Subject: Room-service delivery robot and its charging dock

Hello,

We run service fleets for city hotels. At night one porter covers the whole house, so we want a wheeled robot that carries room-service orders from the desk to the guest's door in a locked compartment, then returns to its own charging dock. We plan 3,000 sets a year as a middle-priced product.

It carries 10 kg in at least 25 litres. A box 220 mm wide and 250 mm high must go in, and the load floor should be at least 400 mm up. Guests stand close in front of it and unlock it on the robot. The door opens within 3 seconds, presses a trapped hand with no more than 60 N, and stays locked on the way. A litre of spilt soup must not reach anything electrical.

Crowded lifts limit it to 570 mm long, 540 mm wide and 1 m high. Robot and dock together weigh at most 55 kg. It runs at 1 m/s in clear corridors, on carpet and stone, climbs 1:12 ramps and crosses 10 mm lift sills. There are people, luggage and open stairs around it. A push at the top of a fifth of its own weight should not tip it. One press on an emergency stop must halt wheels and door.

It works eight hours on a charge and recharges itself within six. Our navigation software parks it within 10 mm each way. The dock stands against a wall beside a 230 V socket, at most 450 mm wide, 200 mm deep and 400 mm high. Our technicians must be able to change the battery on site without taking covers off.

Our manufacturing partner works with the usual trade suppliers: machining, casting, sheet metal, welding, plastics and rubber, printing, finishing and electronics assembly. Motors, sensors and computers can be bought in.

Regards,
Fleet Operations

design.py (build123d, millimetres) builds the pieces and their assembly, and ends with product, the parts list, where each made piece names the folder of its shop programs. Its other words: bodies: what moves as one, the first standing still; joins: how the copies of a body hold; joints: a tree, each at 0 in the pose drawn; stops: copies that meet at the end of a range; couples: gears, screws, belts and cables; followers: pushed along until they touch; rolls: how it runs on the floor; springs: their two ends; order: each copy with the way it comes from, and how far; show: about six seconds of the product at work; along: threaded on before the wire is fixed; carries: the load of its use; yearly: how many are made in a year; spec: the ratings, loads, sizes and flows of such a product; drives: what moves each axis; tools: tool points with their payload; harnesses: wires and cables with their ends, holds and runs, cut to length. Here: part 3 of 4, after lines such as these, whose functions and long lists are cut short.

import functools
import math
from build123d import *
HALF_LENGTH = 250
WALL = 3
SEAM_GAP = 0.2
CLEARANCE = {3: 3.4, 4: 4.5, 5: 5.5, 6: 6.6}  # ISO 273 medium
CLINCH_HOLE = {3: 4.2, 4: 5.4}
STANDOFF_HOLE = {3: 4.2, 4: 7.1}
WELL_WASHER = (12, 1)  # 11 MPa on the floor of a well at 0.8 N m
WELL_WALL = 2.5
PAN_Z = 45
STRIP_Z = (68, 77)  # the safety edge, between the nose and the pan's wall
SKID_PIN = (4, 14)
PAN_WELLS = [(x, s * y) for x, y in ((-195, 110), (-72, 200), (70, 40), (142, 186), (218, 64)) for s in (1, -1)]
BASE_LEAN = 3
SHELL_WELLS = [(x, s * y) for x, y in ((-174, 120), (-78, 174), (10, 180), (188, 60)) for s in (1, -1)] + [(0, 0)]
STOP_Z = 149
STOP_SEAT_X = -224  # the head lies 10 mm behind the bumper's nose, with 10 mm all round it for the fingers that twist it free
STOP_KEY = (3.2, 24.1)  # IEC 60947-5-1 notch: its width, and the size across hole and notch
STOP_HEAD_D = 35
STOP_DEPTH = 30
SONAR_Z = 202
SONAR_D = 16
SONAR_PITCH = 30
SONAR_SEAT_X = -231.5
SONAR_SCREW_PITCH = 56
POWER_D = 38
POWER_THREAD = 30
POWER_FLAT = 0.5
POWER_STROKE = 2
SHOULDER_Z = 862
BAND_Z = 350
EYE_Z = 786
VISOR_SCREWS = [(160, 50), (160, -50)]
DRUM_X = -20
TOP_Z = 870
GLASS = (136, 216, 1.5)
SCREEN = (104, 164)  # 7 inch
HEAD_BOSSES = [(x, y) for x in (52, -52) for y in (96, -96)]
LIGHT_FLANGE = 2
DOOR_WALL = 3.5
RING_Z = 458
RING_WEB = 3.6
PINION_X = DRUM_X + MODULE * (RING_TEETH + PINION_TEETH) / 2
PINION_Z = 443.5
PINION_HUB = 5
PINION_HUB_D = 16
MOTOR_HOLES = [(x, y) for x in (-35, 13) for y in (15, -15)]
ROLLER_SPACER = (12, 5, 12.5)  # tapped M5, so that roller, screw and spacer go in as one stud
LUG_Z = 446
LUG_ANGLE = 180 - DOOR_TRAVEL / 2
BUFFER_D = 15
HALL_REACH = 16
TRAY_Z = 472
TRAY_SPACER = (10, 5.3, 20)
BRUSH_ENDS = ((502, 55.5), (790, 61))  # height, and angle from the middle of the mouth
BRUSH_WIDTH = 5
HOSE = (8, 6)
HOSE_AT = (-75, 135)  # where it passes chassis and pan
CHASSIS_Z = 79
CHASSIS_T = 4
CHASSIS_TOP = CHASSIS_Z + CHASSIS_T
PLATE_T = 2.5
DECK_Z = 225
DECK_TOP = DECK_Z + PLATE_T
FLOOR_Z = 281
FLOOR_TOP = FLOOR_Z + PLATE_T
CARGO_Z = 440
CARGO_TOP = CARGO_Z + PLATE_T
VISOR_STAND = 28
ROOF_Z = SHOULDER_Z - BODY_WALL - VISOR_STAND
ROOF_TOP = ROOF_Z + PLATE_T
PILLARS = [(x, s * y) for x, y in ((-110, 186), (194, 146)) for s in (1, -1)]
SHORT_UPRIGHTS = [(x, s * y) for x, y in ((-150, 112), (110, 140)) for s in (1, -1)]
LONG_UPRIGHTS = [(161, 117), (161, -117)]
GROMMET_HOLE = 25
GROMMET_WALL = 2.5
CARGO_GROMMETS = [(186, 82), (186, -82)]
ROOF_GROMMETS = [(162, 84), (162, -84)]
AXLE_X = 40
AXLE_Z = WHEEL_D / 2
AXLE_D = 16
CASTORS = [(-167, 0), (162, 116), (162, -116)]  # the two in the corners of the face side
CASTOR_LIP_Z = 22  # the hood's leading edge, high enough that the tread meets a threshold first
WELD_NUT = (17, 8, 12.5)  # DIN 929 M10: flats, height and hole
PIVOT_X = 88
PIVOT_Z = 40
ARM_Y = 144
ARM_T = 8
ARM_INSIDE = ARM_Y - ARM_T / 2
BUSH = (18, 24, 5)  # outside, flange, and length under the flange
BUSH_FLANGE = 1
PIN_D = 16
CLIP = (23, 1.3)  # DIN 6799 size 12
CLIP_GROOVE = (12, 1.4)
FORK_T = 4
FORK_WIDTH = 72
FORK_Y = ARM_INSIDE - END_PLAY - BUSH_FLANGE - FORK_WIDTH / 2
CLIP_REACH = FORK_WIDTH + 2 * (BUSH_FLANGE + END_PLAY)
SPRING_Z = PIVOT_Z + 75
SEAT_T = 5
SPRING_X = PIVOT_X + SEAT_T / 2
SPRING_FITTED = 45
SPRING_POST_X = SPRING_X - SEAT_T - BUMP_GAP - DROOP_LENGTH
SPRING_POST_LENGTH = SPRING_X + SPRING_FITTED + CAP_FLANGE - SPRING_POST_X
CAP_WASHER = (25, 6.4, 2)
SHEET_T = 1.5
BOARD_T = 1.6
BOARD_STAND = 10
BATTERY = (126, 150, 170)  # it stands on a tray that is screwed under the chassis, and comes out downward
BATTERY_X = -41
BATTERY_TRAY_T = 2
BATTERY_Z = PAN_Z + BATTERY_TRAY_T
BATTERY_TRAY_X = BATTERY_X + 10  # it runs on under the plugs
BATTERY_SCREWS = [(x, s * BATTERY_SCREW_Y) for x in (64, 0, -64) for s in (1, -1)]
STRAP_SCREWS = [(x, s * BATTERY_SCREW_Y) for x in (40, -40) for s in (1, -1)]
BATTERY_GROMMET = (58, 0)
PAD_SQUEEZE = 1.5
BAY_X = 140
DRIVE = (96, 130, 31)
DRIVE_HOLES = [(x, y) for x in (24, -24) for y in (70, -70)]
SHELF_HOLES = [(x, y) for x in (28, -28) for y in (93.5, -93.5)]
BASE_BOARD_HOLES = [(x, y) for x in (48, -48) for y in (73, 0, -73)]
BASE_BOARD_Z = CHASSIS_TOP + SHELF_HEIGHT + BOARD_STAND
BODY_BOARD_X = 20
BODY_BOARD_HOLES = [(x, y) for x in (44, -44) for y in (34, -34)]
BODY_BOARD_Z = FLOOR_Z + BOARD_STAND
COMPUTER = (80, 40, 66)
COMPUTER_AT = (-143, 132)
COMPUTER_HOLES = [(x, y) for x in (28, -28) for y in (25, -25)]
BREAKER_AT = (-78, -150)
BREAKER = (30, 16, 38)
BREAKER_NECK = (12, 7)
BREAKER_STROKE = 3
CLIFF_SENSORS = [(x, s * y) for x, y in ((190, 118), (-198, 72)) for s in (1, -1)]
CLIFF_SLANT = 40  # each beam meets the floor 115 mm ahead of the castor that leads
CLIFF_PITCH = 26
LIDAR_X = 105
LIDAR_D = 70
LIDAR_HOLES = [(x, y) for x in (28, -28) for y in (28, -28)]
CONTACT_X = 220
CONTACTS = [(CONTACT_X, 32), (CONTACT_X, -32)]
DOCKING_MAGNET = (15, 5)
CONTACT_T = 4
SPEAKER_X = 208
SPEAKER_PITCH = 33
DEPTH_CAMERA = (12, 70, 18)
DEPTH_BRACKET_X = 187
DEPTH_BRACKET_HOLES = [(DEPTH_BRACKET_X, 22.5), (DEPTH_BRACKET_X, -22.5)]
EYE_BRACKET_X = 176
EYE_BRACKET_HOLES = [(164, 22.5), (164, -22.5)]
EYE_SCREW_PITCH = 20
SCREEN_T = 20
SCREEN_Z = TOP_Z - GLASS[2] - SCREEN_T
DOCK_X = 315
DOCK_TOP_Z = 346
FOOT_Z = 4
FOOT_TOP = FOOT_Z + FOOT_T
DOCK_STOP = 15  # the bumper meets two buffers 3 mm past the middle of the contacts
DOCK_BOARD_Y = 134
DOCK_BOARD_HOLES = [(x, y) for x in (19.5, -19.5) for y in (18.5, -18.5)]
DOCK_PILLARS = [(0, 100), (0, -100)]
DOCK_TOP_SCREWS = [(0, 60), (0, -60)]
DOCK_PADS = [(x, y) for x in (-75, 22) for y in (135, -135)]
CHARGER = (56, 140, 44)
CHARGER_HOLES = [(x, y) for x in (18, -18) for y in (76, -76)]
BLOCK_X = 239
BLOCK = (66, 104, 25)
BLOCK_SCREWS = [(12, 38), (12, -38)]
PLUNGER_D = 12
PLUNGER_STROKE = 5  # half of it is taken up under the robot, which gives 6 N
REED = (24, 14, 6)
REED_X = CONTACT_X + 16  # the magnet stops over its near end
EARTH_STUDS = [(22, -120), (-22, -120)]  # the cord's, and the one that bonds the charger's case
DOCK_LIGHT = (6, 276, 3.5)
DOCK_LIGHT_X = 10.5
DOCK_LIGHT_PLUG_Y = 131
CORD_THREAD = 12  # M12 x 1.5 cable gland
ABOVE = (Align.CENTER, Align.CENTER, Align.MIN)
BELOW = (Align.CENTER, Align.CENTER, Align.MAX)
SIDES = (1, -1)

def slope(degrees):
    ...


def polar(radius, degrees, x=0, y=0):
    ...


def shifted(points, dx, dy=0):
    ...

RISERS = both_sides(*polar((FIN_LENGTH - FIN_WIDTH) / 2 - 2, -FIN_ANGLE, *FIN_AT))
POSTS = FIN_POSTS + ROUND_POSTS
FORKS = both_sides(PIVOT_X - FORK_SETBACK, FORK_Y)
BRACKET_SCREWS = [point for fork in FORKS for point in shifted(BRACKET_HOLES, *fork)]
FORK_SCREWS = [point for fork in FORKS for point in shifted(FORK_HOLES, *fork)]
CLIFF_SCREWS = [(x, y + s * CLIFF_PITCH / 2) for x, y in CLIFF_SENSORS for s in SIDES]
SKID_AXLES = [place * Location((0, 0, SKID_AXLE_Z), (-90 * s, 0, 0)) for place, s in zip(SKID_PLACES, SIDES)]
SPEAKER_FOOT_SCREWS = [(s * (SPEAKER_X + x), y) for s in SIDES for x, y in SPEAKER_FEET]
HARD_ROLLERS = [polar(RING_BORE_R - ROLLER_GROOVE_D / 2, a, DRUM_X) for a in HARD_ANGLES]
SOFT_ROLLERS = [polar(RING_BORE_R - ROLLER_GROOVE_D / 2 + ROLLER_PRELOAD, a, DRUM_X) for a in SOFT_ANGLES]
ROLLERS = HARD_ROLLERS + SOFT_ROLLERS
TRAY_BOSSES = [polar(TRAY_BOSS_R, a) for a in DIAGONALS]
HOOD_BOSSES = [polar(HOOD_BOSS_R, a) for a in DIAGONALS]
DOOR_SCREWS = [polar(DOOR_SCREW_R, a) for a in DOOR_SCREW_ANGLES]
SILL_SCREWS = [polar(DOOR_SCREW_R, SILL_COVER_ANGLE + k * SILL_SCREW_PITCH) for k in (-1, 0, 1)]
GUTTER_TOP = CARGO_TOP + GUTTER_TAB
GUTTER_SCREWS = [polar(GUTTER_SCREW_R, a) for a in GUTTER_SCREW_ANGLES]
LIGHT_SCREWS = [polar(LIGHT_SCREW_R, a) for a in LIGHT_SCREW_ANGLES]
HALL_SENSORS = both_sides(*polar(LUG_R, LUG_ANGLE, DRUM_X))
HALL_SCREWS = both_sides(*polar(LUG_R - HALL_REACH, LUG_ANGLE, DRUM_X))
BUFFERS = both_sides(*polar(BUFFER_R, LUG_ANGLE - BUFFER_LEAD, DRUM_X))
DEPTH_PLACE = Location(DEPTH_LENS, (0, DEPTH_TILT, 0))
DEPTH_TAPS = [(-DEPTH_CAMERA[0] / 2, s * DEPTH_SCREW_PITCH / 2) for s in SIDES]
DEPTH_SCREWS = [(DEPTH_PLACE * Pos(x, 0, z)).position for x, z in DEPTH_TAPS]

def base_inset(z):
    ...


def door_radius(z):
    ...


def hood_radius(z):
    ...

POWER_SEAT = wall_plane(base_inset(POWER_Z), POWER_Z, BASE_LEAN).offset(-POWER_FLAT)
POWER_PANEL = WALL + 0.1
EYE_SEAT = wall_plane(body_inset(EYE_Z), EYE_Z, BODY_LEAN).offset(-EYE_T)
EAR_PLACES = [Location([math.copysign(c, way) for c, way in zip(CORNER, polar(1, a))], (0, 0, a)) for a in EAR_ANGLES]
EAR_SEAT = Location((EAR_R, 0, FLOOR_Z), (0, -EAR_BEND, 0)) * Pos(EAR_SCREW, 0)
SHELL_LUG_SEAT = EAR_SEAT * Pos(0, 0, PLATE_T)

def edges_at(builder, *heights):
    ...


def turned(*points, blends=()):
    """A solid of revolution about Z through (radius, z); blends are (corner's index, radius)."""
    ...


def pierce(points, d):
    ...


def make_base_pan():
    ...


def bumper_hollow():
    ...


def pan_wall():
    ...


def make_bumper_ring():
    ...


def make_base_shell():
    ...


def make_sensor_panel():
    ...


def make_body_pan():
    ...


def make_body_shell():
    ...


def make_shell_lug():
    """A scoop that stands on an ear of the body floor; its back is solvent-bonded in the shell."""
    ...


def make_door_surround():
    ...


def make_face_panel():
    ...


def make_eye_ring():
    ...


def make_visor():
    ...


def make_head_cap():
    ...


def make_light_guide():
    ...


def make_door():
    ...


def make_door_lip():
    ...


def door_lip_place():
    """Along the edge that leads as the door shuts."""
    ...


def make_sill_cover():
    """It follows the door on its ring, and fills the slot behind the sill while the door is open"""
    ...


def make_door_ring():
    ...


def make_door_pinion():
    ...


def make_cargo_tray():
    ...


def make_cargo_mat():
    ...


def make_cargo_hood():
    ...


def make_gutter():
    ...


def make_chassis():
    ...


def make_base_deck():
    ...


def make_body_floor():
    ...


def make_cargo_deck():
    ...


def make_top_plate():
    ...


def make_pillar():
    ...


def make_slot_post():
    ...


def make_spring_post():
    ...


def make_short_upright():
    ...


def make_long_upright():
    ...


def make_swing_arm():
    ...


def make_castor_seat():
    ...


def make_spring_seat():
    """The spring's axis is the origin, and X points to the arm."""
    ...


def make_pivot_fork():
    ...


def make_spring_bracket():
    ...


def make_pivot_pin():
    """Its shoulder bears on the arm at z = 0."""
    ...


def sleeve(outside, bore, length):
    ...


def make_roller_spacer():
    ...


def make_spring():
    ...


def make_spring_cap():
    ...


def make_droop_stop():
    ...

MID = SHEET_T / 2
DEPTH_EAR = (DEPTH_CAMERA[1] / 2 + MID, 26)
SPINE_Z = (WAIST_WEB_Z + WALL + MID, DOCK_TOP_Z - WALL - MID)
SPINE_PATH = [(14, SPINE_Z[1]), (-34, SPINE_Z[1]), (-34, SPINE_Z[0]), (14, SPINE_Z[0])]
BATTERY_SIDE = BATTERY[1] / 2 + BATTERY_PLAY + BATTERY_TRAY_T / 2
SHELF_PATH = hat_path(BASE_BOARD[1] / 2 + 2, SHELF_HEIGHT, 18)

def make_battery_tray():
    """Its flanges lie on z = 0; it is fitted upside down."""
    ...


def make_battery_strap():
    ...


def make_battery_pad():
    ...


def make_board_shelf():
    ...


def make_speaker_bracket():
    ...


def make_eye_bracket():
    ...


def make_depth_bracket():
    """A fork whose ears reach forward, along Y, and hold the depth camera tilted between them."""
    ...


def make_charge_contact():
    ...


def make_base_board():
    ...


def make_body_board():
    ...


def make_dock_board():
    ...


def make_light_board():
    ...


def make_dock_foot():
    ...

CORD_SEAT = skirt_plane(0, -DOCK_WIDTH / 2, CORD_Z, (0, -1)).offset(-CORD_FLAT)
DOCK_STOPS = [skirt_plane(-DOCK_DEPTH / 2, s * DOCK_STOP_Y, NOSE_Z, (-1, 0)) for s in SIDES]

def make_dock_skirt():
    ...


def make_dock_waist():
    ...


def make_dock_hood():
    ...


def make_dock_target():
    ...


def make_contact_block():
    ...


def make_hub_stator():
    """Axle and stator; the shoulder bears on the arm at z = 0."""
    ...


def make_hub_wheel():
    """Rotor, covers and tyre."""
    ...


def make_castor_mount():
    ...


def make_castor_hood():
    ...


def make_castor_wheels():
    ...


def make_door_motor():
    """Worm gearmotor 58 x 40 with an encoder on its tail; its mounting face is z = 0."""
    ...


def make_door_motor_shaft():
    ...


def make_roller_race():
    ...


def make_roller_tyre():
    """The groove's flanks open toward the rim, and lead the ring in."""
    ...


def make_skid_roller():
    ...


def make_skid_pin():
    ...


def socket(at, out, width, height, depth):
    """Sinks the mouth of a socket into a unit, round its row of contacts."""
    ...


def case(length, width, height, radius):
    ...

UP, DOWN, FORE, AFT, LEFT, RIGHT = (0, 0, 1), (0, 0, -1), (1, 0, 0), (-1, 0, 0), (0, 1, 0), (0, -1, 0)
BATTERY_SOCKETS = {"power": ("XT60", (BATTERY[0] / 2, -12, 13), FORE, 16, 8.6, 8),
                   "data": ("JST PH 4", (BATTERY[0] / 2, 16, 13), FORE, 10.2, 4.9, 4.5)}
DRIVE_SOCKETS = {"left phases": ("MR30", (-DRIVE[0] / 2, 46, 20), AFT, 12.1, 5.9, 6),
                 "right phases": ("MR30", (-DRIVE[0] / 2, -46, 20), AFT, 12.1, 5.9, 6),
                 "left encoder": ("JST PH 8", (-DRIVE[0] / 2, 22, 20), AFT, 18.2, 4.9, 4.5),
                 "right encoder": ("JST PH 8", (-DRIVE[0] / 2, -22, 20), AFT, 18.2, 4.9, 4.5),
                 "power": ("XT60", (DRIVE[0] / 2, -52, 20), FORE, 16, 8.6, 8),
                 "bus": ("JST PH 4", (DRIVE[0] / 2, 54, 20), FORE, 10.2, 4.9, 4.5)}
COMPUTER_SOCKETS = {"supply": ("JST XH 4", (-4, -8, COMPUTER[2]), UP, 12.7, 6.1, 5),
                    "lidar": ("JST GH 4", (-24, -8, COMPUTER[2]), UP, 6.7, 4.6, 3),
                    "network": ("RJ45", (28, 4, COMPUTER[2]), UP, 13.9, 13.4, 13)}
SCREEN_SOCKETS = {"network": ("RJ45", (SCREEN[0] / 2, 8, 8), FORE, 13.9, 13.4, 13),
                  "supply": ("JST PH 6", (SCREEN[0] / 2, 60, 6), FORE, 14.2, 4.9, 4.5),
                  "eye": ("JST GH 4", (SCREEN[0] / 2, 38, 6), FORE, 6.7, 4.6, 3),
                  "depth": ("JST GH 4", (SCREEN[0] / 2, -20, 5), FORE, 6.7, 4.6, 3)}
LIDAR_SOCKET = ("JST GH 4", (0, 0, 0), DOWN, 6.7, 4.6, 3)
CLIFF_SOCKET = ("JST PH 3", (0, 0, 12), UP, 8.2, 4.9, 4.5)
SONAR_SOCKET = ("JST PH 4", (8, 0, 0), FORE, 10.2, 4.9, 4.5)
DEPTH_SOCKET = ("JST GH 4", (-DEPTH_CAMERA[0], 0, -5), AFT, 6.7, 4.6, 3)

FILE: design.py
COUPLER_SOCKETS = {way: ("RJ45", (18 * way[0], 0, 10), way, 13.9, 13.4, 13) for way in (FORE, AFT)}
EYE_SOCKET = ("JST GH 4", (7, 15, 0), LEFT, 6.7, 4.6, 3)
DOCK_LIGHT_SOCKET = ("JST PH 2", (0, DOCK_LIGHT_PLUG_Y, -6), DOWN, 6.2, 4.9, 4.5)


def make_battery():
    with BuildPart() as battery:
        add(case(*BATTERY, 8))
        chamfer(edges_at(battery, 0, BATTERY[2]), 2)
        for port in BATTERY_SOCKETS.values():
            socket(*port[1:])
    return battery.part


def make_servo_drive():
    with BuildPart() as drive:
        add(case(DRIVE[0], DRIVE[1] + 20, 3, 3))
        with Locations(*DRIVE_HOLES):
            Hole(CLEARANCE[4] / 2)
        add(case(*DRIVE, 2))
        for port in DRIVE_SOCKETS.values():
            socket(*port[1:])
    return drive.part


def make_computer():
    with BuildPart() as computer:
        add(case(COMPUTER[0], COMPUTER[1] + 20, 3, 3))
        with Locations(*COMPUTER_HOLES):
            Hole(CLEARANCE[4] / 2)
        add(case(*COMPUTER, 3))
        with Locations((0, COMPUTER[1] / 2, 8)):  # cooling fins
            with GridLocations(7, 0, 10, 1):
                Box(4, 10, COMPUTER[2], align=ABOVE, mode=Mode.SUBTRACT)
        for port in COMPUTER_SOCKETS.values():
            socket(*port[1:])
    return computer.part


def make_coupler():
    with BuildPart() as coupler:
        add(case(36, 18, 20, 1))
        for port in COUPLER_SOCKETS.values():
            socket(*port[1:])
    return coupler.part


def make_lidar():
    with BuildPart() as lidar:
        add(case(LIDAR_D + 4, LIDAR_D + 4, 10, 8))
        Cylinder(LIDAR_D / 2, 41, align=ABOVE)
        fillet(edges_at(lidar, 41), 3)
        with Locations(*LIDAR_HOLES):
            Cylinder(1.5, 7, align=ABOVE, mode=Mode.SUBTRACT)
        socket(*LIDAR_SOCKET[1:])
    return lidar.part


def make_cliff_sensor():
    """Its lens looks down and toward +X. Its nose ends flush with the chassis, since a castor swings close under it."""
    with BuildPart() as sensor:
        Cylinder(5, CHASSIS_T, align=BELOW)
        split(bisect_by=Plane((0, 0, -CHASSIS_T), z_dir=(slope(CLIFF_SLANT), 0, -1)).offset(-1), keep=Keep.BOTTOM)
        add(case(14, CLIFF_PITCH + 8, 2, 3))
        add(case(14, 18, 12, 1))
        with GridLocations(0, CLIFF_PITCH, 1, 2):
            Hole(CLEARANCE[3] / 2)
        socket(*CLIFF_SOCKET[1:])
    return sensor.part


def make_bumper_strip():
    with BuildPart() as strip:
        add(bumper_hollow())
        split(bisect_by=Plane.XY.offset(STRIP_Z[0]))
        split(bisect_by=Plane.XY.offset(STRIP_Z[1]), keep=Keep.BOTTOM)
        add(pan_wall(), mode=Mode.SUBTRACT)
    return strip.part


def make_main_switch():
    """It stands on the pan's floor, with its neck through it."""
    with BuildPart() as switch:
        add(case(*BREAKER, 2))
        Cylinder(BREAKER_NECK[0] / 2, BREAKER_NECK[1], align=BELOW)
        Cylinder(4.05, BREAKER_NECK[1], align=BELOW, mode=Mode.SUBTRACT)
    return switch.part


def make_main_button():
    with BuildPart() as button:
        with Locations((0, 0, -BREAKER_STROKE)):
            Cylinder(4, BREAKER_NECK[1] + 1, align=BELOW)
        fillet(button.edges().sort_by(Axis.Z)[0], 1)
    return button.part


def make_sonar():
    with BuildPart() as sonar:
        with BuildSketch(Plane.YZ):
            RectangleRounded(SONAR_SCREW_PITCH + 8, 22, 2)
            pierce([(s * SONAR_SCREW_PITCH / 2, 0) for s in SIDES], 3.2)
        extrude(amount=BOARD_T)
        with BuildSketch(Plane.YZ):
            with GridLocations(SONAR_PITCH, 0, 2, 1):
                Circle(SONAR_D / 2)
        extrude(amount=-11)
        Box(8, 13, 7.5, align=(Align.MIN, Align.CENTER, Align.CENTER))
        socket(*SONAR_SOCKET[1:])
    return sonar.part


def make_stop_switch():
    with BuildPart() as switch:
        add(turned((0, -STOP_DEPTH), (10, -STOP_DEPTH), (10, -13), (11, -13), (11, 0), (14.5, 0), (14.5, 8), (6.05, 8), (6.05, -5), (0, -5)))
        with Locations((0, -11)):  # key in the panel's notch
            Box(STOP_KEY[0] - 0.2, 3.4, 2, align=BELOW)
    return switch.part


def make_stop_button():
    r = STOP_HEAD_D / 2
    with BuildPart() as button:
        add(turned((0, 0), (6, 0), (6, 13), (r, 13), (r, 22), (6, 25), (0, 25), blends=((4, 3), (5, 20))))
    return button.part


def make_power_switch():
    r, floor_z = POWER_D / 2, -2 - POWER_STROKE
    with BuildPart() as switch:
        add(turned((0, -24), (12, -24), (12, -12), (POWER_THREAD / 2, -12), (POWER_THREAD / 2, 0), (r, 0), (r, 1), (r - 1.5, 2.2), (r - 4, 2.2),
                   (r - 4.9, 1.2), (r - 4.9, floor_z), (0, floor_z)))
    return switch.part


def make_power_button():
    r = POWER_D / 2 - 5
    with BuildPart() as button:
        add(turned((0, -2), (r, -2), (r, 2), (0, 2), blends=((2, 0.8),)))
    return button.part


def make_speaker():
    with BuildPart() as speaker:
        add(case(40, 40, 2, 3))
        with GridLocations(SPEAKER_PITCH, SPEAKER_PITCH, 2, 2):
            Hole(1.6)
        add(turned((0, 0), (0, -18), (15, -18), (15, -8), (11, -8), (16.5, 0)))
        add(turned((0, 2), (0, -2), (5, -4), (17, 2)), mode=Mode.SUBTRACT)  # cone
    return speaker.part


def make_hall_sensor():
    with BuildPart() as sensor:
        with Locations((-HALL_REACH / 2 - 1, 0, -4)):
            add(case(HALL_REACH + 14, 11, 4, 2))
        Cylinder(3.5, 4.5, align=ABOVE)
        with Locations((-HALL_REACH, 0)):
            Hole(CLEARANCE[3] / 2)
    return sensor.part


def make_door_buffer():
    with BuildPart() as buffer:
        Cylinder(BUFFER_D / 2, 8, align=ABOVE)
        Cylinder(2, 8, align=BELOW)
    return buffer.part


def make_dock_buffer():
    return turned((0, 0), (10, 0), (7.5, DOCK_STOP), (0, DOCK_STOP), blends=((2, 1.5),))


def make_dock_light():
    with BuildPart() as light:
        add(case(*DOCK_LIGHT, 2.5))
        with Locations(DOCK_LIGHT_SOCKET[1]):
            Box(DOCK_LIGHT[0], 8, 6, align=ABOVE)
        socket(*DOCK_LIGHT_SOCKET[1:])
    return light.part


def brush_line(side):
    return [Vector(*polar(hood_radius(z), 180 - side * angle), z) for z, angle in BRUSH_ENDS]


def brush_place(side):
    """On the hood, opposite a jamb of the door surround."""
    low, high = brush_line(side)
    outward = Vector(low.X + high.X, low.Y + high.Y)
    return Plane(low, x_dir=(high - low).cross(outward).cross(high - low), z_dir=high - low).location


def make_jamb_brush():
    low, high = brush_line(1)
    foot, top = (door_radius(z) - DOOR_WALL - hood_radius(z) - SEAM_GAP for z, _ in BRUSH_ENDS)
    with BuildPart() as brush:
        with BuildSketch(Plane.XZ):
            Polygon((0, 0), (foot, 0), (top, (high - low).length), (0, (high - low).length), align=None)
        extrude(amount=BRUSH_WIDTH / 2, both=True)
    return brush.part


def make_screen():
    with BuildPart() as screen:
        add(case(*SCREEN, SCREEN_T, 3))
        for port in SCREEN_SOCKETS.values():
            socket(*port[1:])
    return screen.part

def make_cover_glass():
    return case(*GLASS, 12)


def make_depth_camera():
    """It looks along +X from its origin."""
    with BuildPart() as camera:
        Box(*DEPTH_CAMERA, align=(Align.MAX, Align.CENTER, Align.CENTER))
        fillet(camera.edges().filter_by(Axis.Y), 1.5)
        with Locations(*[(x, s * DEPTH_CAMERA[1] / 2, z) for x, z in DEPTH_TAPS for s in SIDES]):
            Cylinder(1.5, 12, rotation=(90, 0, 0), mode=Mode.SUBTRACT)
        with Locations(*[(0, y) for y in (-25, 0, 25)]):  # two imagers and the projector
            Cylinder(5, 2, rotation=(0, 90, 0), mode=Mode.SUBTRACT)
        socket(*DEPTH_SOCKET[1:])
    return camera.part


def make_eye_camera():
    with BuildPart() as camera:
        with Locations(Plane.YZ):
            add(case(30, 30, 14, 3))
            Cylinder(9, 25, align=ABOVE)
            with GridLocations(EYE_SCREW_PITCH, 0, 2, 1):
                Cylinder(1.5, 6, align=ABOVE, mode=Mode.SUBTRACT)
        socket(*EYE_SOCKET[1:])
    return camera.part


def make_charger():
    with BuildPart() as charger:
        add(case(CHARGER[0], CHARGER[1] + 24, 3, 4))
        with Locations(*CHARGER_HOLES):
            Hole(CLEARANCE[4] / 2)
        add(case(*CHARGER, 4))
    return charger.part


PLUNGER_TIP = PAN_Z - CONTACT_T - FOOT_TOP - BLOCK[2]
PLUNGER_FLOOR = -7


def make_dock_plunger():
    """The barrel, with its spring inside."""
    r = PLUNGER_D / 2
    with BuildPart() as plunger:
        add(turned((0, -12), (2, -12), (2, -8), (r, -8), (r, 0), (7.5, 0), (7.5, 1.5), (4.03, 1.5), (4.03, PLUNGER_FLOOR), (0, PLUNGER_FLOOR)))
    return plunger.part


def make_plunger_pin():
    foot = PLUNGER_FLOOR + PLUNGER_STROKE / 2
    with BuildPart() as pin:
        add(turned((0, foot), (4, foot), (4, PLUNGER_TIP), (0, PLUNGER_TIP), blends=((2, 3.5),)))
    return pin.part


def make_reed_sensor():
    return case(*REED, 1)


def make_cord_grip():
    """A screw gland, tightened on the cord, with a tapered bend protector."""
    with BuildPart() as grip:
        add(turned((3.15, -9), (CORD_THREAD / 2, -9), (CORD_THREAD / 2, 6), (8.5, 6), (8.5, 18), (6.5, 21), (4.5, 34), (3.15, 34)))
        add(hex_nut(CORD_THREAD, 16, 4))
    return grip.part


# Standard parts


def grommet(hole, plate, lip):
    r, bore = hole / 2, hole / 2 - GROMMET_WALL
    with BuildPart() as ring:
        add(turned((bore, -2), (r + lip, -2), (r + lip, 0), (r, 0), (r, plate), (r + 2, plate), (r + 2, plate + 2), (bore, plate + 2), blends=((0, 1.5), (7, 1.5))))
    return ring.part


def make_grommet():
    return grommet(GROMMET_HOLE, PLATE_T, 2)


def make_chassis_grommet():
    return grommet(GROMMET_HOLE, CHASSIS_T, 1)


def make_hose_grommet():
    return grommet(HOSE[0] + 2 * GROMMET_WALL, CHASSIS_T, 1)


def make_tie_mount():
    with BuildPart() as mount:
        add(case(19, 19, 1.5, 2))
        Box(10, 6, 5, align=ABOVE)
        with Locations((0, 0, 1.5)):
            Box(5, 6, 2, align=ABOVE, mode=Mode.SUBTRACT)
    return mount.part


def make_pivot_bush():
    outside, flange, length = BUSH
    with BuildPart() as bush:
        Cylinder(flange / 2, BUSH_FLANGE, align=ABOVE)
        Cylinder(outside / 2 + 0.03, length, align=BELOW)
        Hole(PIN_D / 2 + 0.01)
    return bush.part


def make_pin_clip():
    with BuildPart() as clip:
        with BuildSketch():
            Circle(CLIP[0] / 2)
            Circle(CLIP_GROOVE[0] / 2, mode=Mode.SUBTRACT)
            Rectangle(CLIP[0], 10.4, align=(Align.MIN, Align.CENTER), mode=Mode.SUBTRACT)
        extrude(amount=CLIP[1])
    return clip.part


def make_castor_nut():
    flats, height, hole = WELD_NUT
    with BuildPart() as nut:
        add(hex_nut(10, flats, height))
        Cylinder(hole / 2 - 0.05, 1, align=BELOW)  # pilot
        Hole(5)
    return nut.part


def make_magnet():
    with BuildPart() as magnet:
        Cylinder(3, 3, align=ABOVE)
    return magnet.part


def make_docking_magnet():
    with BuildPart() as magnet:
        Cylinder(DOCKING_MAGNET[0] / 2, DOCKING_MAGNET[1], align=ABOVE)
    return magnet.part


def make_dock_pad():
    with BuildPart() as pad:
        Cone(5, 6, FOOT_Z, align=BELOW)
    return pad.part


@functools.cache
def button_screw(d, length):
    """ISO 7380."""
    head, height, key = {3: (5.7, 1.65, 2), 4: (7.6, 2.2, 2.5), 5: (9.5, 2.75, 3), 6: (10.5, 3.3, 4)}[d]
    with BuildPart() as screw:
        with BuildSketch(Plane.XZ):
            with BuildLine():
                Polyline((0.65 * key, height), (0, height), (0, -length), (0.4 * d, -length), (d / 2, 0.1 * d - length), (d / 2, 0), (head / 2, 0), (head / 2, 0.15 * height))
                RadiusArc((0.65 * key, height), (head / 2, 0.15 * height), 0.6 * head)
            make_face()
        revolve(axis=Axis.Z)
        with BuildSketch(Plane.XY.offset(height)):
            RegularPolygon(key / 2, 6, major_radius=False)
        extrude(amount=-0.6 * height, mode=Mode.SUBTRACT)
    return screw.part


def well_screw():
    """M4 x 10 with a captive large washer, ISO 10644; its origin is under the washer."""
    with BuildPart() as screw:
        Cylinder(WELL_WASHER[0] / 2, WELL_WASHER[1], align=ABOVE)
        with Locations((0, 0, WELL_WASHER[1])):
            add(button_screw(4, 10))
    return screw.part


def countersunk_screw(length):
    """ISO 10642 M4."""
    with BuildPart() as screw:
        add(turned((0, 0), (0, -length), (2, -length), (2, -2.48), (4.48, 0)))
        with BuildSketch():
            RegularPolygon(1.25, 6, major_radius=False)
        extrude(amount=-1.8, mode=Mode.SUBTRACT)
    return screw.part


@functools.cache
def tapping_screw(d, length):
    head, height = 0.95 * d, 0.83 * d
    with BuildPart() as screw:
        add(turned((0, height), (0, -length), (0.1 * d, -length), (d / 2, 0.8 * d - length), (d / 2, 0), (head, 0), (head, height), blends=((6, 0.4 * d),)))
        with Locations(Pos(0, 0, height), Location((0, 0, height), (0, 0, 90))):
            Box(d, 0.2 * d, height, mode=Mode.SUBTRACT)
    return screw.part


@functools.cache
def hex_nut(d, flats, height):
    with BuildPart() as nut:
        with BuildSketch():
            RegularPolygon(flats / 2, 6, major_radius=False)
            Circle(d / 2, mode=Mode.SUBTRACT)
        extrude(amount=height)
    return nut.part


@functools.cache
def lock_nut(d=5, flats=8, height=4.7, overall=6.2):
    """ISO 7040."""
    with BuildPart() as nut:
        add(hex_nut(d, flats, height))
        add(turned((d / 2, height), (0.47 * flats, height), (0.4 * flats, overall), (d / 2, overall)))
    return nut.part


def make_set_screw():
    with BuildPart() as screw:
        Cylinder(1.5, 5, align=BELOW)
        chamfer(edges_at(screw, -5), 0.35)
        with BuildSketch():
            RegularPolygon(0.75, 6, major_radius=False)
        extrude(amount=-2, mode=Mode.SUBTRACT)
    return screw.part


@functools.cache
def clinch_nut(d):
    body, height = {3: (6.3, 1.5), 4: (7.9, 2)}[d]
    with BuildPart() as nut:
        Cylinder(body / 2, height, align=ABOVE)
        Cylinder(CLINCH_HOLE[d] / 2, 0.9, align=BELOW)
        Hole(d / 2)
    return nut.part


@functools.cache
def standoff(d, length):
    return sleeve(STANDOFF_HOLE[d], d, length)


# Placing


def facing(at, way):
    """Puts a piece's origin at a point, with its Z along way."""
    return Plane(at, x_dir=(0, 1, 0) if way[0] else (1, 0, 0), z_dir=way).location


def on(points, z, piece):
    return [Pos(x, y, z) * piece for x, y in points]


def under(points, z, piece):
    return [facing((x, y, z), DOWN) * piece for x, y in points]


def outward(x, y, z, piece, way=1):
    """A left and a right copy, with Z pointing away from the middle, or toward it."""
    return [facing((x, s * y, z), (0, s * way, 0)) * piece for s in SIDES]


def on_spring_axes(x, piece, way=FORE):
    """A left and a right copy, with Z along way and X toward the arm."""
    return [Plane((x, s * FORK_Y, SPRING_Z), x_dir=(0, s, 0), z_dir=way).location * piece for s in SIDES]


def placed(places, piece):
    return [place * piece for place in places]


BATTERY_PLACE = Pos(BATTERY_X, 0, BATTERY_Z)
DRIVE_PLACE = Pos(BAY_X, 0, CHASSIS_TOP)
COMPUTER_PLACE = Pos(*COMPUTER_AT, CHASSIS_TOP)
COUPLER_PLACE = Pos(BODY_BOARD_X, 105, FLOOR_TOP)
LIDAR_PLACE = Pos(LIDAR_X, 0, DECK_TOP)
SONAR_PLACE = Pos(SONAR_SEAT_X, 0, SONAR_Z)
SCREEN_PLACE = Pos(DRUM_X, 0, SCREEN_Z)
DOCK_PLACE = Pos(DOCK_X, 0)
CORD_PLACE = DOCK_PLACE * CORD_SEAT.location
DOCK_LIGHT_PLACE = Pos(DOCK_X + DOCK_LIGHT_X, 0, DOCK_TOP_Z - WALL)
DOCK_STOP_PLACES = [DOCK_PLACE * seat.location for seat in DOCK_STOPS]
DOCK_BOARD_SCREWS = shifted(DOCK_BOARD_HOLES, DOCK_X, DOCK_BOARD_Y)
REED_PLACE = Pos(REED_X, 0, FOOT_TOP + BLOCK[2] - WALL - REED[2])
BREAKER_PLACE = Pos(*BREAKER_AT, PAN_Z + WALL)
EYE_PLACE = Pos(EYE_BRACKET_X + SHEET_T, 0, EYE_Z)
STOP_PLACE = facing((STOP_SEAT_X, 0, STOP_Z), AFT)
CLIFF_PLACES = [Location((x, y, CHASSIS_TOP), (0, 0, 180 * (x < 0))) for x, y in CLIFF_SENSORS]
HALL_PLACES = [Location((x, y, CARGO_Z), (0, 0, s * LUG_ANGLE)) for (x, y), s in zip(HALL_SENSORS, SIDES)]
SPEAKER_PLACES = [facing((s * SPEAKER_X, 0, BAND_Z), (s, 0, 0)) for s in SIDES]
SPEAKER_SCREWS = [p * Pos(u * SPEAKER_PITCH / 2, v * SPEAKER_PITCH / 2) for p in SPEAKER_PLACES for u in SIDES for v in SIDES]

# Cable tie mounts: the piece that each sticks to, its place, its normal and the cable's direction
STRAP_SIDE = BATTERY_SIDE + MID
SHELL_TIE_Z = 98
SHELL_TIE_X = HALF_LENGTH - base_inset(SHELL_TIE_Z)
TIE_MOUNTS = {"right fore": ("Battery strap-1", (0, -STRAP_SIDE, 186), RIGHT, FORE),
              "right middle": ("Battery strap-1", (-45, -STRAP_SIDE, 186), RIGHT, FORE),
              "right aft": ("Battery strap-1", (-90, -STRAP_SIDE, 186), RIGHT, FORE),
              "left fore": ("Battery strap-1", (0, STRAP_SIDE, 186), LEFT, FORE),
              "left aft": ("Battery strap-1", (-90, STRAP_SIDE, 186), LEFT, FORE),
              "left wheel": ("Chassis-1", (44, 72, CHASSIS_TOP), UP, LEFT),
              "right wheel": ("Chassis-1", (44, -72, CHASSIS_TOP), UP, LEFT),
              "battery lead": ("Chassis-1", (46, -34, CHASSIS_TOP), UP, LEFT),
              "battery bus": ("Chassis-1", (46, 34, CHASSIS_TOP), UP, LEFT),
              "left cliff": ("Chassis-1", (-160, 84, CHASSIS_TOP), UP, FORE),
              "right cliff": ("Chassis-1", (-160, -84, CHASSIS_TOP), UP, FORE),
              "riser": ("Body floor-1", (-66, -60, FLOOR_TOP), UP, LEFT),
              "network fore": ("Body floor-1", (150, 20, FLOOR_TOP), UP, LEFT),
              "fore speaker": ("Body floor-1", (110, 0, FLOOR_TOP), UP, FORE),
              "aft speaker": ("Body floor-1", (-120, 20, FLOOR_TOP), UP, FORE),
              "left grommet": ("Cargo deck-1", (150, CARGO_GROMMETS[0][1], CARGO_Z), DOWN, FORE),
              "right grommet": ("Cargo deck-1", (CARGO_GROMMETS[1][0], -42, CARGO_Z), DOWN, LEFT),
              "door": ("Cargo deck-1", (0, 0, CARGO_Z), DOWN, FORE),
              "door shut": ("Cargo deck-1", (-62, 90, CARGO_Z), DOWN, LEFT),
              "door open": ("Cargo deck-1", (-62, -90, CARGO_Z), DOWN, LEFT),
              "head": ("Top plate-1", (104, 66, ROOF_TOP), UP, FORE),
              "head network": ("Top plate-1", (104, -66, ROOF_TOP), UP, FORE),
              "light": ("Top plate-1", (0, 130, ROOF_TOP), UP, FORE),
              "depth": ("Top plate-1", (104, -20, ROOF_TOP), UP, FORE),
              "main switch": ("Battery strap-1", (-10, -STRAP_SIDE, 150), RIGHT, FORE),
              "left corner": ("Board shelf-1", (BAY_X + 40, SHELF_PATH[3][0] + MID, 115), LEFT, FORE),
              "right corner": ("Board shelf-1", (BAY_X + 40, -SHELF_PATH[3][0] - MID, 115), RIGHT, FORE),
              "shell aft": ("Base shell-1", (WALL + 0.1 - SHELL_TIE_X, 0, SHELL_TIE_Z), (1, 0, -slope(BASE_LEAN)), LEFT),
              "shell fore": ("Base shell-1", (SHELL_TIE_X - POWER_FLAT - POWER_PANEL, 0, SHELL_TIE_Z), (-1, 0, -slope(BASE_LEAN)), LEFT),
              "foot": ("Dock foot-1", (DOCK_X - 28, 95, FOOT_TOP), UP, LEFT),
              "target": ("Dock target-1", (DOCK_X + SPINE_PATH[1][0] + MID, 112, 250), FORE, UP)}

if __name__ == "__main__":
    assembly = Compound(children=[
        Pos(0, 0, CHASSIS_Z) * make_chassis(),  # Chassis-1
        *on(CASTORS, CHASSIS_Z, make_castor_mount()),  # Castor mount
        *on(CASTORS, CHASSIS_Z, make_castor_hood()),  # Castor hood
        *on(CASTORS, CHASSIS_Z, make_castor_wheels()),  # Castor wheels
        Pos(*CASTORS[0], CHASSIS_TOP) * make_castor_nut(),  # Castor nut-1
        *on(PILLARS, CHASSIS_TOP, make_pillar()),  # Pillar
        *under(PILLARS, CHASSIS_Z, button_screw(6, 16)),  # Chassis screw
        Pos(*BATTERY_GROMMET, CHASSIS_Z) * make_chassis_grommet(),  # Chassis grommet-1
        Pos(*HOSE_AT, CHASSIS_Z) * make_hose_grommet(),  # Hose grommet-1
        *under(FORKS, CHASSIS_Z, Rot(0, 0, -90) * make_pivot_fork()),  # Pivot fork
        *on(FORKS, CHASSIS_TOP, make_spring_bracket()),  # Spring bracket
        *[Pos(*point, CHASSIS_TOP + FORK_T * (point in BRACKET_SCREWS)) * button_screw(5, 20) for point in FORK_SCREWS],  # Fork screw
        *under(FORK_SCREWS, CHASSIS_Z - FORK_T, lock_nut()),  # Fork nut
        *outward(PIVOT_X, FORK_Y + FORK_WIDTH / 2, PIVOT_Z, make_pivot_bush()),  # Pivot bush
        *outward(PIVOT_X, FORK_Y - FORK_WIDTH / 2, PIVOT_Z, make_pivot_bush(), -1),  # Pivot bush
        *placed([Plane((PIVOT_X, s * ARM_Y + ARM_T / 2, PIVOT_Z), x_dir=FORE, z_dir=RIGHT).location for s in SIDES], make_swing_arm()),  # Swing arm
        *placed([Location((x, y, CHASSIS_Z), (0, 0, math.copysign(90, y))) for x, y in CASTORS[1:]], make_castor_seat()),  # Castor seat
        *on_spring_axes(SPRING_X - SEAT_T, make_spring_seat()),  # Spring seat
        *outward(PIVOT_X, ARM_INSIDE, PIVOT_Z, make_pivot_pin()),  # Pivot pin
        *outward(PIVOT_X, ARM_INSIDE + ARM_T, PIVOT_Z, sleeve(*CAP_WASHER)),  # Pin washer
        *outward(PIVOT_X, ARM_INSIDE + ARM_T + CAP_WASHER[2], PIVOT_Z, button_screw(6, 16)),  # Pin screw
        *outward(PIVOT_X, ARM_INSIDE - CLIP_REACH, PIVOT_Z, make_pin_clip(), -1),  # Pin clip
        *outward(AXLE_X, ARM_Y + ARM_T / 2, AXLE_Z, make_hub_stator()),  # Hub stator
        *outward(AXLE_X, ARM_Y + ARM_T / 2, AXLE_Z, make_hub_wheel()),  # Hub wheel
        *outward(AXLE_X, ARM_INSIDE, AXLE_Z, hex_nut(AXLE_D, 24, 8), -1),  # Axle nut
        *on_spring_axes(SPRING_POST_X, make_spring_post()),  # Spring post
        *on_spring_axes(SPRING_POST_X, make_droop_stop()),  # Droop stop
        *on_spring_axes(SPRING_X, make_spring()),  # Spring
        *on_spring_axes(SPRING_X + SPRING_FITTED, make_spring_cap()),  # Spring cap
        *on_spring_axes(SPRING_POST_X + SPRING_POST_LENGTH, sleeve(*CAP_WASHER)),  # Cap washer
        *on_spring_axes(SPRING_POST_X + SPRING_POST_LENGTH + CAP_WASHER[2], button_screw(6, 16)),  # Cap screw
        *on_spring_axes(SPRING_POST_X - FORK_T, button_screw(6, 16), AFT),  # Spring post screw
        Pos() * make_base_pan(),  # Base pan-1
        Pos() * make_bumper_ring(),  # Bumper ring-1
        Pos() * make_bumper_strip(),  # Bumper strip-1
        *on(CONTACTS, PAN_Z, make_charge_contact()),  # Charge contact
        *on(CONTACTS, PAN_Z + WALL, hex_nut(5, 8, 4.7)),  # Contact nut
        *on(CONTACTS, PAN_Z + WALL + 5.5, hex_nut(5, 8, 4.7)),  # Terminal nut
        Pos(CONTACT_X, 0, PAN_Z + WALL) * make_docking_magnet(),  # Docking magnet-1
        *placed(SKID_AXLES, make_skid_roller()),  # Skid roller
        *[axle * Pos(0, 0, -SKID_PIN[1] / 2) * make_skid_pin() for axle in SKID_AXLES],  # Skid pin
        BREAKER_PLACE * make_main_switch(),  # Main switch-1
        BREAKER_PLACE * make_main_button(),  # Main button-1
        BREAKER_PLACE * Pos(0, 0, -WALL - 3) * hex_nut(BREAKER_NECK[0], 17, 3),  # Main nut-1
        *under(PAN_WELLS, CHASSIS_Z - WELL_WALL, well_screw()),  # Pan screw
        facing((BATTERY_TRAY_X, 0, CHASSIS_Z), DOWN) * Rot(0, 0, -90) * make_battery_tray(),  # Battery tray-1
        *under(shifted(BATTERY_SCREWS, BATTERY_TRAY_X), CHASSIS_Z - BATTERY_TRAY_T, button_screw(5, 8)),  # Battery screw
        BATTERY_PLACE * make_battery(),  # Battery-1
        Pos(BATTERY_X, 0, BATTERY_Z + BATTERY[2] - PAD_SQUEEZE) * make_battery_pad(),  # Battery pad-1
        Location((BATTERY_X, 0, CHASSIS_TOP), (0, 0, 90)) * make_battery_strap(),  # Battery strap-1
        *on(shifted(STRAP_SCREWS, BATTERY_X), CHASSIS_TOP + SHEET_T, button_screw(4, 8)),  # Strap screw
        DRIVE_PLACE * make_servo_drive(),  # Servo drive-1
        *on(shifted(DRIVE_HOLES, BAY_X), CHASSIS_TOP + 3, button_screw(4, 8)),  # Drive screw
        Location((BAY_X, 0, CHASSIS_TOP), (0, 0, 90)) * make_board_shelf(),  # Board shelf-1
        *on(shifted(SHELF_HOLES, BAY_X), CHASSIS_TOP + SHEET_T, button_screw(4, 6)),  # Shelf screw
        *on(shifted(BASE_BOARD_HOLES, BAY_X), BASE_BOARD_Z - BOARD_STAND, standoff(3, BOARD_STAND)),  # Shelf standoff
        Pos(BAY_X, 0, BASE_BOARD_Z) * make_base_board(),  # Base board-1
        *on(shifted(BASE_BOARD_HOLES, BAY_X), BASE_BOARD_Z + BOARD_T, button_screw(3, 6)),  # Base board screw
        COMPUTER_PLACE * make_computer(),  # Computer-1
        *on(shifted(COMPUTER_HOLES, *COMPUTER_AT), CHASSIS_TOP + 3, button_screw(4, 8)),  # Computer screw
        *placed(CLIFF_PLACES, make_cliff_sensor()),  # Cliff sensor
        *on(CLIFF_SCREWS, CHASSIS_TOP + 2, button_screw(3, 6)),  # Cliff screw
        Pos(0, 0, DECK_Z) * make_base_deck(),  # Base deck-1
        *under(SHELL_WELLS, DECK_Z, clinch_nut(4)),  # Deck nut
        *on(POSTS, DECK_TOP, make_slot_post()),  # Slot post
        *under(POSTS, DECK_Z, button_screw(6, 16)),  # Post screw
        LIDAR_PLACE * make_lidar(),  # Lidar-1
        *under(shifted(LIDAR_HOLES, LIDAR_X), DECK_Z, button_screw(3, 8)),  # Lidar screw
        *on(PILLARS, DECK_TOP, button_screw(6, 16)),  # Deck screw
        *on(RISERS, DECK_Z, make_grommet()),  # Grommet
        *on(RISERS, FLOOR_Z, make_grommet()),  # Grommet
        *on(CARGO_GROMMETS, CARGO_Z, make_grommet()),  # Grommet
        *on(ROOF_GROMMETS, ROOF_Z, make_grommet()),  # Grommet
        *placed([Plane(at, x_dir=along, z_dir=normal).location for _, at, normal, along in TIE_MOUNTS.values()], make_tie_mount()),  # Tie mount
        Pos() * make_base_shell(),  # Base shell-1
        Pos() * make_sensor_panel(),  # Sensor panel-1
        SONAR_PLACE * make_sonar(),  # Sonar-1
        *[facing((SONAR_SEAT_X + BOARD_T, s * SONAR_SCREW_PITCH / 2, SONAR_Z), FORE) * tapping_screw(2.2, 6.5) for s in SIDES],  # Sonar screw
        STOP_PLACE * make_stop_switch(),  # Stop switch-1
        STOP_PLACE * make_stop_button(),  # Stop button-1
        STOP_PLACE * Pos(0, 0, -WELL_WALL - 5) * hex_nut(22, 27, 5),  # Stop nut-1
        POWER_SEAT.location * make_power_switch(),  # Power switch-1
        POWER_SEAT.location * make_power_button(),  # Power button-1
        POWER_SEAT.location * Pos(0, 0, -POWER_PANEL - 4) * hex_nut(POWER_THREAD, 34, 4),  # Power nut-1
        *on(SHELL_WELLS, DECK_TOP + WELL_WALL, well_screw()),  # Shell screw
        Pos() * make_body_pan(),  # Body pan-1
        Pos(0, 0, FLOOR_Z) * make_body_floor(),  # Body floor-1
        *under(SPEAKER_FOOT_SCREWS, FLOOR_Z, clinch_nut(4)),  # Floor nut
        *on(shifted(BODY_BOARD_HOLES, BODY_BOARD_X), FLOOR_Z, standoff(3, BOARD_STAND)),  # Floor standoff
        *on(SHORT_UPRIGHTS, FLOOR_TOP, make_short_upright()),  # Short upright
        *under(SHORT_UPRIGHTS, FLOOR_Z, button_screw(6, 16)),  # Floor screw
        *on(POSTS, FLOOR_TOP, button_screw(6, 16)),  # Body bolt
        Pos(BODY_BOARD_X, 0, BODY_BOARD_Z) * make_body_board(),  # Body board-1
        *on(shifted(BODY_BOARD_HOLES, BODY_BOARD_X), BODY_BOARD_Z + BOARD_T, button_screw(3, 6)),  # Body board screw
        COUPLER_PLACE * make_coupler(),  # Network coupler-1
        *placed([Rot(0, 0, a) * Pos(SPEAKER_X, 0, FLOOR_TOP) for a in (0, 180)], make_speaker_bracket()),  # Speaker bracket
        *[p * facing((0, 0, -SHEET_T), DOWN) * clinch_nut(3) for p in SPEAKER_SCREWS],  # Speaker nut
        *placed(SPEAKER_PLACES, make_speaker()),  # Speaker
        *[p * Pos(0, 0, 2) * button_screw(3, 6) for p in SPEAKER_SCREWS],  # Speaker screw
        *on(SPEAKER_FOOT_SCREWS, FLOOR_TOP + SHEET_T, button_screw(4, 8)),  # Bracket screw
        Pos(0, 0, CARGO_Z) * make_cargo_deck(),  # Cargo deck-1
        *under(BUFFERS, CARGO_Z, clinch_nut(4)),  # Cargo nut
        *under(shifted(GUTTER_SCREWS, DRUM_X), CARGO_Z, clinch_nut(3)),  # Gutter nut
        Pos(DRUM_X, 0) * make_gutter(),  # Gutter-1
        *on(shifted(GUTTER_SCREWS, DRUM_X), GUTTER_TOP, button_screw(3, 8)),  # Gutter screw
        *on(HALL_SCREWS, CARGO_TOP, clinch_nut(3)),  # Hall nut
        *placed(HALL_PLACES, make_hall_sensor()),  # Hall sensor
        *under(HALL_SCREWS, CARGO_Z - 4, button_screw(3, 8)),  # Hall screw
        *on(BUFFERS, CARGO_TOP, make_door_buffer()),  # Door buffer
        Pos(PINION_X, 0, CARGO_Z) * make_door_motor(),  # Door motor-1
        Pos(PINION_X, 0, CARGO_Z) * make_door_motor_shaft(),  # Door motor shaft-1
        *on(shifted(MOTOR_HOLES, PINION_X), CARGO_TOP, sleeve(9, 4.3, 0.8)),  # Motor washer
        *on(shifted(MOTOR_HOLES, PINION_X), CARGO_TOP + 0.8, button_screw(4, 8)),  # Motor screw
        Pos(PINION_X, 0, PINION_Z + PINION_HUB) * make_door_pinion(),  # Door pinion-1
        facing((PINION_X + PINION_HUB_D / 2, 0, PINION_Z + PINION_HUB / 2), FORE) * make_set_screw(),  # Pinion screw-1
        *on(LONG_UPRIGHTS, CARGO_TOP, make_long_upright()),  # Long upright
        *under(LONG_UPRIGHTS, CARGO_Z, button_screw(6, 16)),  # Upright screw
        *on(SHORT_UPRIGHTS, CARGO_TOP, button_screw(6, 16)),  # Cargo deck screw
        Pos(DRUM_X, 0, RING_Z) * make_door_ring(),  # Door ring-1
        Pos(*HALL_SENSORS[0], LUG_Z) * make_magnet(),  # Magnet-1
        *on(HARD_ROLLERS, RING_Z - 1, make_roller_race()),  # Roller race
        *on(HARD_ROLLERS, RING_Z - 1, make_roller_tyre()),  # Roller tyre
        *on(SOFT_ROLLERS, RING_Z - 1, make_roller_race()),  # Soft roller race
        *on(SOFT_ROLLERS, RING_Z - 1, make_roller_tyre()),  # Soft roller tyre
        *on(ROLLERS, CARGO_TOP, make_roller_spacer()),  # Roller spacer
        *on(ROLLERS, CARGO_TOP + ROLLER_SPACER[2] + 8, button_screw(5, 35)),  # Roller screw
        *under(ROLLERS, CARGO_Z, sleeve(10, 5.3, 1)),  # Roller washer
        *under(ROLLERS, CARGO_Z - 1, lock_nut()),  # Roller nut
        Pos(DRUM_X, 0) * make_cargo_tray(),  # Cargo tray-1
        *on(shifted(TRAY_BOSSES, DRUM_X), CARGO_TOP, sleeve(*TRAY_SPACER)),  # Tray spacer
        *under(shifted(TRAY_BOSSES, DRUM_X), CARGO_Z, tapping_screw(4.8, 32)),  # Tray screw
        Pos(DRUM_X, 0) * make_sill_cover(),  # Sill cover-1
        *on(shifted(SILL_SCREWS, DRUM_X), RING_Z + RING_WEB + WALL, tapping_screw(2.9, 9.5)),  # Sill screw
        Pos(DRUM_X, 0, TRAY_Z + WALL) * make_cargo_mat(),  # Cargo mat-1
        Pos(DRUM_X, 0) * make_cargo_hood(),  # Cargo hood-1
        *placed([Pos(DRUM_X, 0) * brush_place(s) for s in SIDES], make_jamb_brush()),  # Jamb brush
        Pos(DRUM_X, 0) * make_door(),  # Door-1
        Pos(DRUM_X, 0) * door_lip_place() * make_door_lip(),  # Door lip-1
        *on(shifted(DOOR_SCREWS, DRUM_X), RING_Z + RING_WEB + WALL, tapping_screw(2.9, 9.5)),  # Door screw
        Pos(0, 0, ROOF_Z) * make_top_plate(),  # Top plate-1
        *under(shifted(LIGHT_SCREWS, DRUM_X), ROOF_Z, clinch_nut(3)),  # Light nut
        *on(VISOR_SCREWS, ROOF_Z, standoff(4, VISOR_STAND)),  # Visor standoff
        *under(DEPTH_BRACKET_HOLES, ROOF_Z, clinch_nut(3)),  # Top plate nut
        *on(EYE_BRACKET_HOLES, ROOF_TOP, clinch_nut(3)),  # Top plate nut
        Location((DEPTH_BRACKET_X, 0, ROOF_TOP), (0, 0, -90)) * make_depth_bracket(),  # Depth bracket-1
        *on(DEPTH_BRACKET_HOLES, ROOF_TOP + SHEET_T, button_screw(3, 6)),  # Top plate screw
        *under(EYE_BRACKET_HOLES, ROOF_Z - SHEET_T, button_screw(3, 6)),  # Top plate screw
        DEPTH_PLACE * make_depth_camera(),  # Depth camera-1
        *[screw for p in DEPTH_SCREWS for screw in outward(p.X, DEPTH_EAR[0] + MID, p.Z, button_screw(3, 6))],  # Camera screw
        Pos() * make_eye_bracket(),  # Eye bracket-1
        EYE_PLACE * make_eye_camera(),  # Eye camera-1
        *[facing((EYE_BRACKET_X, s * EYE_SCREW_PITCH / 2, EYE_Z), AFT) * button_screw(3, 6) for s in SIDES],  # Eye screw
        *on(LONG_UPRIGHTS, ROOF_TOP, button_screw(6, 16)),  # Top screw
        *on(shifted(HOOD_BOSSES, DRUM_X), ROOF_TOP, tapping_screw(4.2, 13)),  # Hood screw
        Pos(DRUM_X, 0, ROOF_TOP) * make_light_guide(),  # Light guide-1
        Pos(DRUM_X, 0, ROOF_TOP + LIGHT_FLANGE) * make_light_board(),  # Light board-1
        *on(shifted(LIGHT_SCREWS, DRUM_X), ROOF_TOP + LIGHT_FLANGE + BOARD_T, button_screw(3, 8)),  # Light screw
        SCREEN_PLACE * make_screen(),  # Screen-1
        Pos(DRUM_X, 0) * make_head_cap(),  # Head cap-1

        *under(shifted(HEAD_BOSSES, DRUM_X), ROOF_Z, tapping_screw(4.2, 13)),  # Head screw
        Pos(DRUM_X, 0, TOP_Z - GLASS[2]) * make_cover_glass(),  # Cover glass-1
        Pos() * make_body_shell(),  # Body shell-1
        *placed([place * SHELL_LUG_SEAT for place in EAR_PLACES], make_shell_lug()),  # Shell lug
        *placed([place * EAR_SEAT * Rot(180, 0, 0) for place in EAR_PLACES], tapping_screw(4.2, 13)),  # Lug screw
        Pos() * make_door_surround(),  # Door surround-1
        Pos() * make_face_panel(),  # Face panel-1
        EYE_SEAT.location * make_eye_ring(),  # Eye ring-1
        Pos() * make_visor(),  # Visor-1
        *on(VISOR_SCREWS, SHOULDER_Z + WALL, button_screw(4, 12)),  # Visor screw
        Pos(DOCK_X, 0, FOOT_Z) * make_dock_foot(),  # Dock foot-1
        *on(shifted(DOCK_PADS, DOCK_X), FOOT_Z, make_dock_pad()),  # Dock pad
        *on(shifted(DOCK_PILLARS, DOCK_X), FOOT_TOP, make_pillar()),  # Pillar
        *under(shifted(DOCK_PILLARS, DOCK_X), FOOT_Z, button_screw(6, 16)),  # Dock foot screw
        Pos(DOCK_X, 0, FOOT_TOP) * make_charger(),  # Charger-1
        *on(shifted(CHARGER_HOLES, DOCK_X), FOOT_TOP + 3, button_screw(4, 8)),  # Charger screw
        *on(shifted(EARTH_STUDS, DOCK_X), FOOT_TOP, sleeve(8, 4.3, 0.8)),  # Earth washer
        *on(shifted(EARTH_STUDS, DOCK_X), FOOT_TOP + 1.6, button_screw(4, 6)),  # Earth screw
        Pos(BLOCK_X, 0) * make_contact_block(),  # Contact block-1
        *on(CONTACTS, FOOT_TOP + BLOCK[2], make_dock_plunger()),  # Dock plunger
        *on(CONTACTS, FOOT_TOP + BLOCK[2], make_plunger_pin()),  # Plunger pin
        REED_PLACE * make_reed_sensor(),  # Reed sensor-1
        *under(CONTACTS, FOOT_TOP + BLOCK[2] - WALL, hex_nut(PLUNGER_D, 15, 3)),  # Plunger nut
        *under(shifted(BLOCK_SCREWS, BLOCK_X), FOOT_Z, tapping_screw(4.2, 16)),  # Block screw
        Pos(DOCK_X, 0) * make_dock_skirt(),  # Dock skirt-1
        CORD_PLACE * make_cord_grip(),  # Cord grip-1
        CORD_PLACE * Pos(0, 0, -WALL - 5) * hex_nut(CORD_THREAD, 16, 5),  # Gland nut-1
        *placed(DOCK_STOP_PLACES, make_dock_buffer()),  # Dock buffer
        *on(DOCK_BOARD_SCREWS, FOOT_Z, standoff(3, BOARD_STAND)),  # Dock standoff
        Pos(DOCK_X, DOCK_BOARD_Y, FOOT_Z + BOARD_STAND) * make_dock_board(),  # Dock board-1
        *on(DOCK_BOARD_SCREWS, FOOT_Z + BOARD_STAND + BOARD_T, button_screw(3, 6)),  # Dock board screw
        Pos(DOCK_X, 0) * make_dock_waist(),  # Dock waist-1
        Pos(DOCK_X, 0) * make_dock_target(),  # Dock target-1
        *under(shifted(DOCK_TOP_SCREWS, DOCK_X), SPINE_Z[1] - MID, clinch_nut(4)),  # Target nut
        *on(shifted(DOCK_PILLARS, DOCK_X), SPINE_Z[0] + MID, button_screw(6, 16)),  # Target screw
        DOCK_LIGHT_PLACE * make_dock_light(),  # Dock light-1
        Pos(DOCK_X, 0) * make_dock_hood(),  # Dock hood-1
        *on(shifted(DOCK_TOP_SCREWS, DOCK_X), DOCK_TOP_Z, countersunk_screw(8)),  # Dock hood screw
    ])


def copies(name, count, first=1):
    return [f"{name}-{k}" for k in range(first, first + count)]


def made(material, finish, *names):
    return {name: {"folder": name.lower().replace(" ", "_"), "material": material, "finish": finish} for name in names}


def standard(size, *names):
    return {name: {"bought": size} for name in names}


def unit(title, material, finish, grams, threads=None):
    return {"bought": title, "material": material, "finish": finish, "grams": grams, **({"threads": threads} if threads else {})}


def thread(d, pitch, z0, z1, points=((0, 0),), male=False):
    return [{"male": male, "d": d, "pitch": pitch, "from": [x, y, z0], "to": [x, y, z1]} for x, y in points]


def put(names, way=UP, travel=40):
    return {"put": [names] if isinstance(names, str) else names, "from": way, "travel": travel}


def group(name, first, *steps):
    return {"group": name, "steps": [{"put": [first]}, *steps]}


def hinge(name, parent, at, axis, **more):
    return {"name": name, "type": "hinge", "on": parent, "moves": name, "at": at, "axis": axis, **more}


def joined(names, other, how):
    return [[name, other, how] for name in names]


def mounts_on(copy, normal=None):
    return [f"Tie mount-{k}" for k, mount in enumerate(TIE_MOUNTS.values(), 1) if mount[0] == copy and normal in (None, mount[2])]


HANDS = (("left", 1, 1), ("right", 2, -1))  # name, copy, side
WHITE, BLACK, GREY, ORANGE = "#f0efea plastic", "#0b0c0f plastic", "#55565a plastic", "#e2531b plastic"
HUB_MOTOR = "servo hub motor 6.5 inch, 24 V 150 W, 5 N m, Hall sensors and 1024-line encoder"
CASTOR = f"robot castor, twin 60 mm soft-tread wheels, hood {CASTOR_LIP_Z} mm off the floor, ball swivel, stem M10 x 15, 50 kg"
DOOR_MOTOR = "door motor 5840-31ZY with self-locking worm and Hall encoder, 24 V 200 rpm, 0.35 N m, shaft 8 mm"
ROLLER = "grooved acetal track roller 34 x 9 on a 625 ball bearing"
SOFT_ROLLER = "grooved polyurethane track roller 34 x 9, 80 Shore A, on a 625 ball bearing"
TOUCH = "7 inch touch panel computer 12 V 10 W with Wi-Fi, 4G and aerials, optically bonded to its tinted, toughened cover glass 216 x 136 x 1.5"
STOP = "emergency stop button 22 mm, low 35 mm head, twist release, 2 NC, 24 V 3 A"
PLUNGER = "spring-loaded charging contact M12 x 1 with nut, stroke 5 mm, 3 to 9 N, 30 V 10 A"
MAIN_SWITCH = "push-on push-off thermal circuit breaker 15 A, 50 V DC, neck M12 x 1"
GLAND = "nylon cable gland M12 x 1.5 with bend protector and locknut, cable 3.5 to 7 mm"
WELL_SCREW = "socket button screw M4 x 10 with captive 12 mm washer, ISO 10644, nylon patch"
POWER = "flush push button 30 mm, 1 NO, 24 V 1 A"

# Where metal is screwed to metal without a lock nut, thread locker is used, which is no piece or join here; none goes near a plastic
PIECES = {
    **made("ABS", GREY, "Base pan"),
    **made("rubber EPDM", "#626368 rubber", "Bumper ring"),
    **made("ABS", WHITE, "Base shell", "Sensor panel", "Body pan"),
    **made("PC-ABS", WHITE, "Body shell", "Shell lug"),
    **made("PC-ABS", "#26272b plastic", "Door surround"),
    **made("PC", BLACK, "Door", "Face panel", "Visor"),  # the visor's black grade passes infrared
    **made("PC-ABS", BLACK, "Head cap"),
    **made("PC", "#3fe07a plastic", "Light guide"),
    **made("acrylic", "#1e8fd0 plastic", "Eye ring"),
    **made("ABS", ORANGE, "Cargo tray"),
    **made("ABS", "dark grey plastic", "Cargo hood", "Sill cover", "Gutter"),
    **made("rubber EPDM", "dark grey rubber", "Cargo mat", "Door lip"),
    **made("foam", "black foam", "Battery pad"),
    **made("PBT-GF30", "black plastic", "Door ring"),
    **made("free-cutting steel 11SMnPb30", "blackened steel", "Door pinion"),
    **made("TPU", "black plastic", "Spring cap", "Droop stop"),
    **made("mild steel S235", "zinc steel", "Chassis", "Base deck", "Body floor", "Cargo deck", "Pivot fork", "Spring bracket", "Swing arm",
           "Castor seat", "Spring seat"),
